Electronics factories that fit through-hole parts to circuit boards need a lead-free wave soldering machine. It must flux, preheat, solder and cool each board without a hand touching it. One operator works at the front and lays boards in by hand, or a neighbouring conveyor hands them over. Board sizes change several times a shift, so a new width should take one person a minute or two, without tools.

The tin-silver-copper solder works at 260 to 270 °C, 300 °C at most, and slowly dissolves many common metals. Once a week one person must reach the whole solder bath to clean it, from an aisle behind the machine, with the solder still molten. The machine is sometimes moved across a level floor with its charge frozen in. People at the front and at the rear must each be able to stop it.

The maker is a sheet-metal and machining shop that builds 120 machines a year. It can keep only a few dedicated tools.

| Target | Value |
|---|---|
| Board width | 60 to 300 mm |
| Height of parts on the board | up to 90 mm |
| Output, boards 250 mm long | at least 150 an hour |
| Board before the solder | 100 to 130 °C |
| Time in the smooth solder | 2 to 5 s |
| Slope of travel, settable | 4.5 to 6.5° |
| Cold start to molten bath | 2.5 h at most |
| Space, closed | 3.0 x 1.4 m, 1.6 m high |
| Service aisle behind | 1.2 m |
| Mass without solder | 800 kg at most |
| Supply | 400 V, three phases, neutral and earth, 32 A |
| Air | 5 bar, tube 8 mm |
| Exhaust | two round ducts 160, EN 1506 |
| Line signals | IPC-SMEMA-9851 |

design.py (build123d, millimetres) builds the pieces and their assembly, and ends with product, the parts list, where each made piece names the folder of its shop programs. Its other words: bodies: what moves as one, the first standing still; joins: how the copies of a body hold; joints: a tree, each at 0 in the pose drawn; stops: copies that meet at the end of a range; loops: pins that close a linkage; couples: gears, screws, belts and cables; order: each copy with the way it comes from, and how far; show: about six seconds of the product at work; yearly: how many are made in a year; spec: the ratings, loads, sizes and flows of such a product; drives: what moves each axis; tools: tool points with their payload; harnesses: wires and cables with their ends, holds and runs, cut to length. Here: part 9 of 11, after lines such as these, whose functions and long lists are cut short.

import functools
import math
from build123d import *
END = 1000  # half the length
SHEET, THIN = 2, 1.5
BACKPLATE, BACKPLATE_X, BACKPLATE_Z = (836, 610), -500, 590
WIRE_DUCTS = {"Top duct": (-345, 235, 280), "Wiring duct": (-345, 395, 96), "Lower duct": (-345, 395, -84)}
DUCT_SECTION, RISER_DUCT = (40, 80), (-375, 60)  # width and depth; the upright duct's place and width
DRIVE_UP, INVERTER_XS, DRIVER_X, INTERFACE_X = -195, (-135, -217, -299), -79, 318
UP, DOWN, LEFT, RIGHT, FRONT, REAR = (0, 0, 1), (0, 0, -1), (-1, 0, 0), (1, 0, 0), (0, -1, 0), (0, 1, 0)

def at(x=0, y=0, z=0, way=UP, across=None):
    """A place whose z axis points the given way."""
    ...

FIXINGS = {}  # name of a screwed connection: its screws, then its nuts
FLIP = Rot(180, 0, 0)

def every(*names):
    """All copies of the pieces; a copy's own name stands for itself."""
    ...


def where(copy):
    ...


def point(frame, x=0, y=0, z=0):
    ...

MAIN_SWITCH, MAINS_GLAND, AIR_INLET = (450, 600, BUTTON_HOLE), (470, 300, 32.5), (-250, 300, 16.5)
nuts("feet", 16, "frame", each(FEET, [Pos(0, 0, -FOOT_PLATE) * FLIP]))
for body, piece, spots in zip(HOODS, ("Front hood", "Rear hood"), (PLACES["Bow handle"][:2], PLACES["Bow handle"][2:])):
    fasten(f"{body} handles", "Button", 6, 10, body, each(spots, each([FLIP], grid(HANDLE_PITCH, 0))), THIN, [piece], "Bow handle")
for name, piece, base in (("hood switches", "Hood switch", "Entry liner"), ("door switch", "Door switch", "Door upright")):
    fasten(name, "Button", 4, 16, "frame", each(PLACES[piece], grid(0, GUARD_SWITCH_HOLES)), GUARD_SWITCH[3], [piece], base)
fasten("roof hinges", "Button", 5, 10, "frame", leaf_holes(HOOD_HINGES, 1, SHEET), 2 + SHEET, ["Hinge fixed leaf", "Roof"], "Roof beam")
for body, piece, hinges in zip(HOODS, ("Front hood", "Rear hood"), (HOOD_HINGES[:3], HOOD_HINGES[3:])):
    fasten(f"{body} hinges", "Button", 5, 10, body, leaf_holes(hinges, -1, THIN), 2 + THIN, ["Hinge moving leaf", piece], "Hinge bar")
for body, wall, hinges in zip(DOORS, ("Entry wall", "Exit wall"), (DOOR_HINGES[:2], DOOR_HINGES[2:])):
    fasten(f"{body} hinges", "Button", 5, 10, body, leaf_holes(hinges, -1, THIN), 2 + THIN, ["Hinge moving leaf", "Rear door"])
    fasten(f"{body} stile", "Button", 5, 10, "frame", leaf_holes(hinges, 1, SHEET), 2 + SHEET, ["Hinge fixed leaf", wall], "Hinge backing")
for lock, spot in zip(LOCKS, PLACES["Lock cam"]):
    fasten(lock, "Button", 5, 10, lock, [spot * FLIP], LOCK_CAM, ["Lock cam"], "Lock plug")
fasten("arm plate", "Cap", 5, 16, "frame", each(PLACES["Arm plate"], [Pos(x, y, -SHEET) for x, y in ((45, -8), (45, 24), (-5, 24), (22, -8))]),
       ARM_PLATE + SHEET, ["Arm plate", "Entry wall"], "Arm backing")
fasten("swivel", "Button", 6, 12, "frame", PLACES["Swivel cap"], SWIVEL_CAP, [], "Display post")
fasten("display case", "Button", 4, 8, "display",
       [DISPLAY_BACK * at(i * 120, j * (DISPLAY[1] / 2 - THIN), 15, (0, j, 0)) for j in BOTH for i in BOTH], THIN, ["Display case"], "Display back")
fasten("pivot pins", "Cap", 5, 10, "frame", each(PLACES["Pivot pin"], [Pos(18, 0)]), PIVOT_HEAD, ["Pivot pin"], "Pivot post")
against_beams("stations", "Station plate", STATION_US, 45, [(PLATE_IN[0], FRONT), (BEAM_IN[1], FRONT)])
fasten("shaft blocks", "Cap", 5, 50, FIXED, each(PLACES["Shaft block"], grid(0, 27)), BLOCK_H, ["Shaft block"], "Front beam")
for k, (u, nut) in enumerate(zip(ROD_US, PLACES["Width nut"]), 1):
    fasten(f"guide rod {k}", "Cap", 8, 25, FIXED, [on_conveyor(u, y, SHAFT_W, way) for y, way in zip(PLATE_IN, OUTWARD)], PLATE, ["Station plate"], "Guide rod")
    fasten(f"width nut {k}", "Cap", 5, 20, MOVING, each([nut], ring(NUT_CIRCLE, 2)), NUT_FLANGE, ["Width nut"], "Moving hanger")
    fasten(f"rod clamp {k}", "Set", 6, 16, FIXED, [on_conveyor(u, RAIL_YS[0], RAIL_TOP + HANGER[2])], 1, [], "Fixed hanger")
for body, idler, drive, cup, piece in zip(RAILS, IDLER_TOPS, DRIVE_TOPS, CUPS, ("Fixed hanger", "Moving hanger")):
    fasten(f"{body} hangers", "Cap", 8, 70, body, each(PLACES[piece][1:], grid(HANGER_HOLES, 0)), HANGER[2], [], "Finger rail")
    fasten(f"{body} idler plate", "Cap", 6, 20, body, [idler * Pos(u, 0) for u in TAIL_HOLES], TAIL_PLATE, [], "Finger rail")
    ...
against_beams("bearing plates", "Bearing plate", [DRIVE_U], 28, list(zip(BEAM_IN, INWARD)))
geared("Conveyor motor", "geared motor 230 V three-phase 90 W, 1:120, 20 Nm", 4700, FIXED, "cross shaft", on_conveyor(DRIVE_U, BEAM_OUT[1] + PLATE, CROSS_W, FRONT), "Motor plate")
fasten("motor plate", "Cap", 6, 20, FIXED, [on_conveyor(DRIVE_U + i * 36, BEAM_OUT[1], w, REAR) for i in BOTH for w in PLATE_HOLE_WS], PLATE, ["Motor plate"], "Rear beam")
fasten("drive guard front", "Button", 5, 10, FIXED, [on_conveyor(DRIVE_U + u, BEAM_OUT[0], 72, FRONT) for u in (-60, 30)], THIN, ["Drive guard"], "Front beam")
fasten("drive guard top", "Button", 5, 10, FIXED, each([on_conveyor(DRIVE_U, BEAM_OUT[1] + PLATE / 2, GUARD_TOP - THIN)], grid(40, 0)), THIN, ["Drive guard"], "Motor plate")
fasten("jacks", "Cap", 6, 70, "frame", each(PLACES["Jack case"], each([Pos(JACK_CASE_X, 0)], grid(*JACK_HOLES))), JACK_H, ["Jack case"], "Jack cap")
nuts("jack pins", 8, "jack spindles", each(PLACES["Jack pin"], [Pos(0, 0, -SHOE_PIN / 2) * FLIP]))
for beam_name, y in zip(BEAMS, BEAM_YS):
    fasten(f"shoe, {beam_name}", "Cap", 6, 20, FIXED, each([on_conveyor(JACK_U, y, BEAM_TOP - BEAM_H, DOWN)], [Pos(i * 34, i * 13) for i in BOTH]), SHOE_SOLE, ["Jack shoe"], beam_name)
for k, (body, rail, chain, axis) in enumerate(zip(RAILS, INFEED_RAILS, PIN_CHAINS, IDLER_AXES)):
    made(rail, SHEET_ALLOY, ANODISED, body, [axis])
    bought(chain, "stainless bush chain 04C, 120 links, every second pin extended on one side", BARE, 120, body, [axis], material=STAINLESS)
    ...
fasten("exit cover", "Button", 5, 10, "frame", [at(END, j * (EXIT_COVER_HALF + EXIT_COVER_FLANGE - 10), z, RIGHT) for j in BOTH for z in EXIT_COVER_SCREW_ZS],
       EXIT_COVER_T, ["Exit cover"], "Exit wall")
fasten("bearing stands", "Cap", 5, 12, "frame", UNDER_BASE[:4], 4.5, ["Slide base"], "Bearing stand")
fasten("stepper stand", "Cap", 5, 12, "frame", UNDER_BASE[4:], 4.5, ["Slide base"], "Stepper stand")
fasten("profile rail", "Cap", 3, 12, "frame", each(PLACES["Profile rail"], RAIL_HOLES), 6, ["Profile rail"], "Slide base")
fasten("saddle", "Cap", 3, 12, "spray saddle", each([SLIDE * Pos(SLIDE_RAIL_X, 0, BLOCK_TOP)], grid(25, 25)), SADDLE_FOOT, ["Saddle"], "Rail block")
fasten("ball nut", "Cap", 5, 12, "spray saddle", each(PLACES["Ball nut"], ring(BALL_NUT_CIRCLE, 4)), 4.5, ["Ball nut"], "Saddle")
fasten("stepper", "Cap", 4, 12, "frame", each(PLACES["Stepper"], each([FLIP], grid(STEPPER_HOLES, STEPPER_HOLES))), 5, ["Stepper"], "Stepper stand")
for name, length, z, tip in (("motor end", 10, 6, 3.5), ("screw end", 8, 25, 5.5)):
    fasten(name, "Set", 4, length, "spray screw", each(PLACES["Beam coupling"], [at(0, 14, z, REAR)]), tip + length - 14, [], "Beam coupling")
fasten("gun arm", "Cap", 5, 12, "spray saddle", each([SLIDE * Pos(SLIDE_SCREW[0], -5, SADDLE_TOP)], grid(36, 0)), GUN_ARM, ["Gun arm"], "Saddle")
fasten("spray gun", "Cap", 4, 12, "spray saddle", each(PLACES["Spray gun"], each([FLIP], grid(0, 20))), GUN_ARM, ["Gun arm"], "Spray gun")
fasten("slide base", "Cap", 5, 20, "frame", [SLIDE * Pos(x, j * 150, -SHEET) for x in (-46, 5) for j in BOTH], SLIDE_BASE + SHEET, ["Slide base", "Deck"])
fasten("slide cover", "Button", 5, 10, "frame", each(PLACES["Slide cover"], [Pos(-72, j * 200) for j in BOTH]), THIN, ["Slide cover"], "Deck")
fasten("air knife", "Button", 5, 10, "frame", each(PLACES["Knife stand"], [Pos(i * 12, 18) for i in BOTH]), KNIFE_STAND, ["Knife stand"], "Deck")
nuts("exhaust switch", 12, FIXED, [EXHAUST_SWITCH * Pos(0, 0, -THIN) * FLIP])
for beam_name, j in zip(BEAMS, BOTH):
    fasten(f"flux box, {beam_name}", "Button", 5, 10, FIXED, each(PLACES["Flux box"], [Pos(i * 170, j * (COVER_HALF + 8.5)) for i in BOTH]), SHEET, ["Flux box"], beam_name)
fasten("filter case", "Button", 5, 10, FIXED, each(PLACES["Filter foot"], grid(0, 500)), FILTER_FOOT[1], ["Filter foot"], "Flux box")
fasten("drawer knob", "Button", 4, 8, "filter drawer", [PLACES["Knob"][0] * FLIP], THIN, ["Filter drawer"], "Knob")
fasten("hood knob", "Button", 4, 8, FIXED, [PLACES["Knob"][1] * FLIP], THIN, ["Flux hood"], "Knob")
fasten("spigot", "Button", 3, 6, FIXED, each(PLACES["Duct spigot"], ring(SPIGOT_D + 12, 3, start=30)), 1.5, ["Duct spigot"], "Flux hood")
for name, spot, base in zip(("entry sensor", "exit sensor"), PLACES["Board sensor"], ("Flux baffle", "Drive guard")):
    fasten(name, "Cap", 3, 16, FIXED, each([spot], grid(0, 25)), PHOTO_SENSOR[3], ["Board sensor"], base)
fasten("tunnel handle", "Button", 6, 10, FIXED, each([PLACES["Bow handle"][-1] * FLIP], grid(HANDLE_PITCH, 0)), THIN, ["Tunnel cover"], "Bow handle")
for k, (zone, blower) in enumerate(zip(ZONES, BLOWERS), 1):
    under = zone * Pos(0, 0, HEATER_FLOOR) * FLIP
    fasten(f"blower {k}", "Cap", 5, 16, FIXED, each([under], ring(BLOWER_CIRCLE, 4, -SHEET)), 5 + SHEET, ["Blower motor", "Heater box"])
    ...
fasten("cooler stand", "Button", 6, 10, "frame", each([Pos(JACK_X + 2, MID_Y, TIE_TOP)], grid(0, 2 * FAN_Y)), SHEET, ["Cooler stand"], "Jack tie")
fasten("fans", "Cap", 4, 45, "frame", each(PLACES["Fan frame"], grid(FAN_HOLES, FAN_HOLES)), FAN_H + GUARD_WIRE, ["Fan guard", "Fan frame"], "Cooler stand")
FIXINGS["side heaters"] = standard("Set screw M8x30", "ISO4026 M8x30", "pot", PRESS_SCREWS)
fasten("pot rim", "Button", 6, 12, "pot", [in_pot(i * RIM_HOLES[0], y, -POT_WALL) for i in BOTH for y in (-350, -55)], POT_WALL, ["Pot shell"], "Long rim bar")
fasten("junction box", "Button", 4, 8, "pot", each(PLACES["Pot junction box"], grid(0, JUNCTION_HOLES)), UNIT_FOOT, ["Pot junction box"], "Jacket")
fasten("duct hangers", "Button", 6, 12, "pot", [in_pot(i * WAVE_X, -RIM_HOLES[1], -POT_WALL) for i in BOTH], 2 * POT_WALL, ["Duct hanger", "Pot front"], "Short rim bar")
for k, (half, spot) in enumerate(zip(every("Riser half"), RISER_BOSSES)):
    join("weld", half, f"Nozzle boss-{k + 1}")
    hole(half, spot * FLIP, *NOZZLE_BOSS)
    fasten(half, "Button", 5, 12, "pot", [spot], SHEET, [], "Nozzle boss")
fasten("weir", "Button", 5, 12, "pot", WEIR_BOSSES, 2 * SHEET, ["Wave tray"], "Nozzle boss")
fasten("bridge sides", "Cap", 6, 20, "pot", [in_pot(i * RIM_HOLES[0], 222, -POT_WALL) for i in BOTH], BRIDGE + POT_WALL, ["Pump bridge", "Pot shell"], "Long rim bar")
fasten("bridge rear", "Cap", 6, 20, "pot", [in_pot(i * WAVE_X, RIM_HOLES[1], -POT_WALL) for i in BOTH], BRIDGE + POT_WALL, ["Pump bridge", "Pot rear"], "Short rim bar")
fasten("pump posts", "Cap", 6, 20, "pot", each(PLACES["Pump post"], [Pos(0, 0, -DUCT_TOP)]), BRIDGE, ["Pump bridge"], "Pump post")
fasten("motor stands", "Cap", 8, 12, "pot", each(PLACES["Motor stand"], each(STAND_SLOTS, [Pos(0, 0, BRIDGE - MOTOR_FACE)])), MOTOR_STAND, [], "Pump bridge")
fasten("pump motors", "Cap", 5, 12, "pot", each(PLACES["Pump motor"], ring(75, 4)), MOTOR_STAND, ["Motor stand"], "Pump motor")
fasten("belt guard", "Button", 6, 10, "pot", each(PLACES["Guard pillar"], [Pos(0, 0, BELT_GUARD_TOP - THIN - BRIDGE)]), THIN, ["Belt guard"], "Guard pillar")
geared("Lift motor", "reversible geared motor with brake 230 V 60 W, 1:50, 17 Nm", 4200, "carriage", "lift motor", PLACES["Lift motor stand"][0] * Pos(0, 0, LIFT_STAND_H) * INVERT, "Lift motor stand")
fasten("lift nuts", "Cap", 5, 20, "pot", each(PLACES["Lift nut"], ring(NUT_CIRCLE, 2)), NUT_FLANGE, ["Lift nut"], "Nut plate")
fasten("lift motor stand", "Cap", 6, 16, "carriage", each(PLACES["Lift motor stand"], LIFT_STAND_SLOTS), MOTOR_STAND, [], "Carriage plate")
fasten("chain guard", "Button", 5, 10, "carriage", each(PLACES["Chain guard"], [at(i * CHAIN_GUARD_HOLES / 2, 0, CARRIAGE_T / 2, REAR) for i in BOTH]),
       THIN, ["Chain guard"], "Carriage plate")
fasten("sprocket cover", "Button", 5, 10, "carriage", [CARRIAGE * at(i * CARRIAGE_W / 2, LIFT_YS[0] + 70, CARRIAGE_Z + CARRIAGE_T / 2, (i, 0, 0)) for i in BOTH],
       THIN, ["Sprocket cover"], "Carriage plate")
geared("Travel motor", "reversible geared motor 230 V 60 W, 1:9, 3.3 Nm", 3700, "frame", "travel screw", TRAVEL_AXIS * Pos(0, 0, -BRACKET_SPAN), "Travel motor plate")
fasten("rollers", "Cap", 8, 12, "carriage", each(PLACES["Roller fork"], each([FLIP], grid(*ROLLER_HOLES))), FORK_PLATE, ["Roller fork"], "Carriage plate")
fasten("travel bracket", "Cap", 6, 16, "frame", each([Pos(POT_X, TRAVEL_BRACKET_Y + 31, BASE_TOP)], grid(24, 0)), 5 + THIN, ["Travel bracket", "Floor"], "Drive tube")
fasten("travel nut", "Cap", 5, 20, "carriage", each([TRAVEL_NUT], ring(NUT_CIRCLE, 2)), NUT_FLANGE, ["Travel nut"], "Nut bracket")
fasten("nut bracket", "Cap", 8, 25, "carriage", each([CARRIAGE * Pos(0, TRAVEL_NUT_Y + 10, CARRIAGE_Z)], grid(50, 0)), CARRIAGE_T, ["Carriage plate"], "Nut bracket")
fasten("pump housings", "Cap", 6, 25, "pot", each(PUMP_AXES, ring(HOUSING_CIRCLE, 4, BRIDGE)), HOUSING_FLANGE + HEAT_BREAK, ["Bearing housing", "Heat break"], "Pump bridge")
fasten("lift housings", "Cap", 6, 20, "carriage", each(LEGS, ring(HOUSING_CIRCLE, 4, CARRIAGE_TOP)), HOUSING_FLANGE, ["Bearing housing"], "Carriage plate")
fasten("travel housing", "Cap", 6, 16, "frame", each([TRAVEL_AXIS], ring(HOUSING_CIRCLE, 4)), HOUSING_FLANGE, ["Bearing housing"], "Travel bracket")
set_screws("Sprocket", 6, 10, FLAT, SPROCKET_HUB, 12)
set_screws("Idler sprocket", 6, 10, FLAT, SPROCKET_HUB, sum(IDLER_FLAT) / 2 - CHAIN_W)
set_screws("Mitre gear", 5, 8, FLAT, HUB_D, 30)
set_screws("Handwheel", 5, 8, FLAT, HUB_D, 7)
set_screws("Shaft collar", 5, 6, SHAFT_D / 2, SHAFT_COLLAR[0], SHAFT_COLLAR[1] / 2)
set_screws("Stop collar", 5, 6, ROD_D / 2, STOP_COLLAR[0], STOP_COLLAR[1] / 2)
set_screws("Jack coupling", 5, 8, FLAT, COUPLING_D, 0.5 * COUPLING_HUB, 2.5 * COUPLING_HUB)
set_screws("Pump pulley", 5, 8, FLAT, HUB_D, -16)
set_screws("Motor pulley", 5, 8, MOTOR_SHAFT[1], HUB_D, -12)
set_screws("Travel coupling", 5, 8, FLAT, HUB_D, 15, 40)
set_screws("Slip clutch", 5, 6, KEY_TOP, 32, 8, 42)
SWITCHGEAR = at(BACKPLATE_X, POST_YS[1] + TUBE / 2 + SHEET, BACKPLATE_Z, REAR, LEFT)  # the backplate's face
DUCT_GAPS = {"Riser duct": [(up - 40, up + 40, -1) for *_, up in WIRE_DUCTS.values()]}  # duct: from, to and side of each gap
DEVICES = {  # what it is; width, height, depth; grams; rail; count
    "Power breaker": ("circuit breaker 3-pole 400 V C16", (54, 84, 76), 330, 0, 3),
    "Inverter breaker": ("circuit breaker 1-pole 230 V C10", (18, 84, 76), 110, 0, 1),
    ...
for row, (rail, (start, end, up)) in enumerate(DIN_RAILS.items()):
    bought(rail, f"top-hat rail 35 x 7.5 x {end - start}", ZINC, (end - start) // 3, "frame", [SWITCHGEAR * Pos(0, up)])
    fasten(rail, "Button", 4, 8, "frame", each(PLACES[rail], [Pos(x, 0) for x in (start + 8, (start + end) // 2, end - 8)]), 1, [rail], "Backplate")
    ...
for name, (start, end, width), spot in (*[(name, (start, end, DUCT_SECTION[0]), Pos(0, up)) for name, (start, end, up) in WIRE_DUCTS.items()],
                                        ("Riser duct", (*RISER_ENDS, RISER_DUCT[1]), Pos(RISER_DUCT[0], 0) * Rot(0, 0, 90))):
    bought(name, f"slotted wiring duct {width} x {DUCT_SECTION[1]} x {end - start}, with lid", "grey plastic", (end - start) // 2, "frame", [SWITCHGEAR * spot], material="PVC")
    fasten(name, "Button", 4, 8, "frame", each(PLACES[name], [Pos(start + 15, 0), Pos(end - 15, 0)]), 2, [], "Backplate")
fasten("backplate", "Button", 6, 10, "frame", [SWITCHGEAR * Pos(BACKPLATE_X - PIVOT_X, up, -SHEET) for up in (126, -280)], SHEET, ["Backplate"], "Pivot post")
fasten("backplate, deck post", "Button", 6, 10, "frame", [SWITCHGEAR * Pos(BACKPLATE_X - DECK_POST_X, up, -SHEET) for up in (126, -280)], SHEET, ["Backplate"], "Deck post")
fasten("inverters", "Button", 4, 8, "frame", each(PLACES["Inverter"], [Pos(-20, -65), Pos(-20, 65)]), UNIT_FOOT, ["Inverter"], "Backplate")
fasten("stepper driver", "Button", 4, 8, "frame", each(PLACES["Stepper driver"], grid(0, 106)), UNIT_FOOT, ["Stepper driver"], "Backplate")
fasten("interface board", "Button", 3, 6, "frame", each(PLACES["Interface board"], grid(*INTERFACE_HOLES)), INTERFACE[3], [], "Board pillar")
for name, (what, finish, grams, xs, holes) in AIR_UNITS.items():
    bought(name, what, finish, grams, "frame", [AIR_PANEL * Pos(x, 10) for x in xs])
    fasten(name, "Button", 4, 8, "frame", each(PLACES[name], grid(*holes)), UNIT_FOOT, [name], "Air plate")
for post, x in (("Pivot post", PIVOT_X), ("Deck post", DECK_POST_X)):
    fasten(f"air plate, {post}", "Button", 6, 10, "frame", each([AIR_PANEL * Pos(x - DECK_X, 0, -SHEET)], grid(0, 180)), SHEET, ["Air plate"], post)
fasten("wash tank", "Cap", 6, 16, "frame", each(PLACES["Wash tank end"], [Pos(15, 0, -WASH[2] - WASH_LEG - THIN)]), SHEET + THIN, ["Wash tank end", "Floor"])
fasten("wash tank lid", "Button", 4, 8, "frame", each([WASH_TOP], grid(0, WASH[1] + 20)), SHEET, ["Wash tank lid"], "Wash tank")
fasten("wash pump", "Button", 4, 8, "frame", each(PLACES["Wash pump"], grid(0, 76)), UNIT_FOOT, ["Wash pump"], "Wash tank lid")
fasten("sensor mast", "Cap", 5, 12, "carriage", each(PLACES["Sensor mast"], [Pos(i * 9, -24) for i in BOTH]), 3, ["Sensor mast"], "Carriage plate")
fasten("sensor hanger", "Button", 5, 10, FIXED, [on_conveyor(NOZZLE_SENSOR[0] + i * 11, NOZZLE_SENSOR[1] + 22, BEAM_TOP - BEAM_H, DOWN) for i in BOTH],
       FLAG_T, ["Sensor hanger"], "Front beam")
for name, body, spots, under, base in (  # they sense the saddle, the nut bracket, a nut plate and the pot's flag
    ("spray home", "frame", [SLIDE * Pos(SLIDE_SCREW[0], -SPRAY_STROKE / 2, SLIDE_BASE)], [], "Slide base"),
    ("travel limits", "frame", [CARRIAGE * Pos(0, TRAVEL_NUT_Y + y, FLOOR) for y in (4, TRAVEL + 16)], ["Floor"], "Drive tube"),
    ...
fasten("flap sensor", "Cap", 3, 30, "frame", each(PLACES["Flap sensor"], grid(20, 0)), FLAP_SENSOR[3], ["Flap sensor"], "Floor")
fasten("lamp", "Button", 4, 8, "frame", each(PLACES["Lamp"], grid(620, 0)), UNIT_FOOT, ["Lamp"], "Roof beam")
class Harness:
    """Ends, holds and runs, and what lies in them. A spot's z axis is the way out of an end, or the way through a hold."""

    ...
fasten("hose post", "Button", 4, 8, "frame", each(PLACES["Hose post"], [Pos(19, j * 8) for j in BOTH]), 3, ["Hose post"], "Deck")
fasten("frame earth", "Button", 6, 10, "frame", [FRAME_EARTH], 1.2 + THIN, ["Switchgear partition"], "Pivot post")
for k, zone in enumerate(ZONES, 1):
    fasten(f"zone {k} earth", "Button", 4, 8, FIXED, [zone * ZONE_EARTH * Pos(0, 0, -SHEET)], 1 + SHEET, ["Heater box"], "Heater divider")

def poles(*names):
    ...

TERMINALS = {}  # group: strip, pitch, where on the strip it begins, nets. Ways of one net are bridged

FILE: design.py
for strip, groups in (
    ("Power terminals", {
        "X3": (5.2, "LIFT_UP LIFT_DOWN N PE POT_IN POT_OUT N PE BLOW N PE COOL N PE"),
        "X2": (5.2, "POT1 POT2 POT3 N PE HEAT1 N HEAT2 N PE HEAT3 N HEAT4 N PE"),
        "X1": (10.2, "PE PE N N L3 L2 L1")}),
    ("Signal terminals", {
        "X4": (3.5, poles("TC1", "LIMIT1", "TC2", "LIMIT2", "TC3", "LIMIT3") + " POT_LOW POT_HIGH NOZZLE SOLDER_LOW EXIT" + " +24V GND" * 3),
        "X5": (3.5, "SA0 SA1 SA2 SA3 SB0 SB1 SB2 SB3 HA0 HA1 HA2 HA3 HB0 HB1 HB2 HB3 JOG +24V GND +24V GND BUS PILOT_COIL ATOMISE_COIL KNIFE_COIL"),
        "X6": (3.5, "ENTRY SPRAY_HOME POT_FRONT POT_BACK FLAP_DOWN FLUX_LOW PE SAFE EXHAUST WASH LAMP PANEL+ PANEL-" + " +24V GND" * 4)}),
):
    first = 0
    for name, (pitch, nets) in groups.items():
        TERMINALS[name] = (strip, pitch, first, nets.split())
        first += len(nets.split()) * pitch


def switchgear():
    """The wires on the backplate, laid on the bench. A device's upper terminals end in t, its lower ones in b."""
    h, level, mouth, step = Harness("Switchgear", "interface board"), DUCT_SECTION[1] / 2, -335, 140
    tags = {"Power breaker": "Q2 Q3 Q4", "Inverter breaker": "F1", "Control breaker": "F2 F3", "Contactor": "K1 K2", "Power supply": "G1", "Safety relay": "S1 S2",
            "Temperature limiter": "B1", "Controller": "A1", "Thermocouple module": "A2", "Relay module": "A3", "Solid state relay": "V1 V2 V3"}
    for piece, names in tags.items():
        for tag, copy in zip(names.split(), every(piece)):
            for letter, side in (("t", 1), ("b", -1)):
                h.end(tag + letter, copy, "ferrule", where(copy) * at(0, side * DEVICES[piece][1][1] / 2, 30, (0, side, 0)), pitch={"Q": 18, "K": 9, "V": 12}.get(tag[0], 3.8))
    for k, (copy, spot) in enumerate(zip(every("Inverter", "Stepper driver"), [(10, 58)] * 3 + [(0, 46)]), 1):
        h.end(f"U{k}t", copy, "ferrule", where(copy) * at(*spot, level, REAR), pitch=5)
    h.terminals(1, *TERMINALS)
    h.plug("J1", "+24V GND")
    h.plug("J2", "PILOT ATOMISE KNIFE READY UP_BOARD DOWN_READY BOARD GND")
    h.plug("J3", "BUS PILOT_COIL ATOMISE_COIL KNIFE_COIL")

    stations = {name: {mouth} for name in WIRE_DUCTS}
    plugs = {"J1": (INTERFACE_X - 52, 230), "J2": (INTERFACE_X - 40, 230), "J3": (INTERFACE_X - 48, 146)}
    for name, end in h.ends.items():
        x, y = plugs.get(name) or point(SWITCHGEAR.inverse(), *end["at"])[:2]
        duct = min(WIRE_DUCTS, key=lambda duct: abs(WIRE_DUCTS[duct][2] - y))
        station = mouth + step * max(int((x - 45 - mouth) // step), 0)
        stations[duct].add(station)
        side = math.copysign(1, y - WIRE_DUCTS[duct][2])
        DUCT_GAPS.setdefault(duct, []).append((x - 36, x + 12, side))
        h.run(name, SWITCHGEAR * Pos(x - 22, WIRE_DUCTS[duct][2] + 6 * side, level), f"{duct} {station}", dressed=True)
    for duct, xs in stations.items():
        h.run(*[h.hold(f"{duct} {x}", SWITCHGEAR * at(x, WIRE_DUCTS[duct][2], level, RIGHT)) for x in sorted(xs)], **{"in": f"{duct}-1"})
    for duct in ("Top duct", "Lower duct"):
        ups = WIRE_DUCTS["Wiring duct"][2], WIRE_DUCTS[duct][2]
        h.run(f"Wiring duct {mouth}", *[SWITCHGEAR * Pos(RISER_DUCT[0] - 8, ups[0] + k * (ups[1] - ups[0]), level) for k in (0.3, 0.7)], f"{duct} {mouth}", **{"in": "Riser duct-1"})
    for name, duct, side in (("Q1t", "Top duct", 1), ("Q1b", "Lower duct", -1)):
        h.end(name, "Main switch block-1", "ferrule", at(SHEET + 60 - END, MAIN_SWITCH[0], MAIN_SWITCH[1] + side * 20, RIGHT), pitch=16, after=FIXINGS["frame earth"][0])
        h.run(f"{duct} {max(stations[duct])}", SWITCHGEAR * Pos(BACKPLATE[0] / 2 - 45, WIRE_DUCTS[duct][2], level + 20), name, cover="ties")
    h.end("fan", "Filter fan-1", "spring", where("Filter fan-1") * Pos(-48, -48, -55) * FLIP, pitch=5, after=FIXINGS["frame earth"][0])
    h.run(f"Lower duct {max(stations['Lower duct'])}", SWITCHGEAR * Pos(WIRE_DUCTS["Lower duct"][1] - 30, WIRE_DUCTS["Lower duct"][2] - 8, level - 12), "fan")

    h.cable("G1b", "fan", "CONTROL N PE", 0.75, 0.12)
    h.wire("L1 L2 L3", "X1 Q1b", 10, 24)
    h.wire("1L1 1L2 1L3", "Q1t K1t", 10, 24)
    h.wire("2L1", "K1b Q4t Q3t Q2t", 10, 24)
    h.wire("2L2", "K1b Q3t Q2t", 6, 17.4)
    h.wire("2L3", "K1b Q4t Q2t", 6, 17.4)
    for k, nets, amps in ((1, "POT1 POT2 POT3", 10.9), (2, "HEAT1 HEAT2", 6.5), (3, "HEAT3 HEAT4", 6.5)):
        h.wire(" ".join(f"{net}_LINE" for net in nets.split()), f"Q{k + 1}b V{k}t", 2.5, amps)
        h.wire(nets, f"V{k}b X2", 2.5, amps)
        h.wire(f"FIRE{k}", f"A1t V{k}t", 0.5, 0.02, "violet")
    for net, breaker, amps in (("1L2", "F1", 7), ("1L3", "F2", 2), ("1L1", "F3", 0.7)):
        h.wire(net, f"K1t {breaker}t", 6, amps)
    for nets, ends in (("DRIVES_LINE", "F1b K2t"), ("DRIVES", "K2b U3t U2t U1t"), ("N PE", "X1 U1t U2t U3t")):
        h.wire(nets, ends, 1.5, 7)
    for nets, ends, amps in (
        ("MOTORS_LINE", "F2b K2t", 2), ("MOTORS", "K2b A3b", 2), ("LIFT_UP LIFT_DOWN POT_IN POT_OUT BLOW COOL", "A3b X3", 0.9),
        ("CONTROL", "F3b G1b", 0.7), ("N PE", "X1 G1b", 0.7), ("PE", "X1 X6", 0),
    ):
        h.wire(nets, ends, 1, amps)
    for nets, ends, amps in (
        ("+24V GND", "G1t X6", 4), ("+24V GND", "X6 U4t", 2), ("+24V GND", "G1t S1t S2t B1t", 1.8), ("GND", "B1t J1", 0.5), ("+24V GND", "X6 A3t A2t A1t", 1.5),
    ):
        h.wire(nets, ends, 0.75, amps)
    for nets, ends, amps in (
        ("WASH LAMP", "A3b X6", 0.6), ("RESET", "A1t S1b S2b", 0.02), ("SAFE", "K2t S1t S2t B1t X6", 1.5), ("RUN", "S2b U3t U2t U1t U4t A1b", 0.05),
        ("EXHAUST", "A1b X6 A3b", 1.1), ("EXHAUST>+24V", "A3b J1", 0.5), ("JOG", "X5 S2b A3t", 0.1), ("HA1", "X5 A1b", 0.01),
        ("HEAT_OK", "B1t K1t A1t", 0.2), ("GND", "X5 V3t V2t V1t K2b K1b", 0.5), ("GND", "X4 U1t U2t U3t", 0.05), ("STEP DIR", "A1b U4t", 0.02),
    ):
        h.wire(nets, ends, 0.5, amps, "violet")
    for a, b, nets, amps in (
        ("S1b", "X5", "SA0 SA3 SB0 SB3", 0.03), ("S2b", "X5", "HA0 HA3 HB0 HB3", 0.03), ("J3", "X5", "BUS PILOT_COIL ATOMISE_COIL KNIFE_COIL", 0.4),
        ("A1t", "A3t", "RELAY1 RELAY2 RELAY3 RELAY4", 0.02), ("A1t", "A3t", "RELAY5 RELAY6 RELAY7 RELAY8", 0.02),
        ("A1t", "J2", "PILOT ATOMISE KNIFE READY", 0.01), ("A1t", "J2", "UP_BOARD DOWN_READY BOARD GND", 0.01),
        ("X4", "A1b", "POT_LOW POT_HIGH NOZZLE SOLDER_LOW EXIT", 0.01), ("X6", "A1b", "ENTRY SPRAY_HOME POT_FRONT POT_BACK FLAP_DOWN FLUX_LOW", 0.01),
    ):
        h.cable(a, b, nets, 0.25, amps)
    for a, b, bus in (("A2b", "A1b", "LINK"), ("A1b", "U1t", "LINK"), ("U1t", "U2t", "LINK"), ("U2t", "U3t", "LINK"), ("A1b", "X6", "PANEL")):
        h.cable(a, b, poles(bus), 0.25, 0.05, "screened twisted pair cable")
    for device, half in (("A2b", "TC"), ("B1b", "LIMIT")):
        for k in (1, 2, 3):
            h.cable("X4", device, poles(f"{half}{k}"), 0.25, 0.001, "type K twisted pair cable")
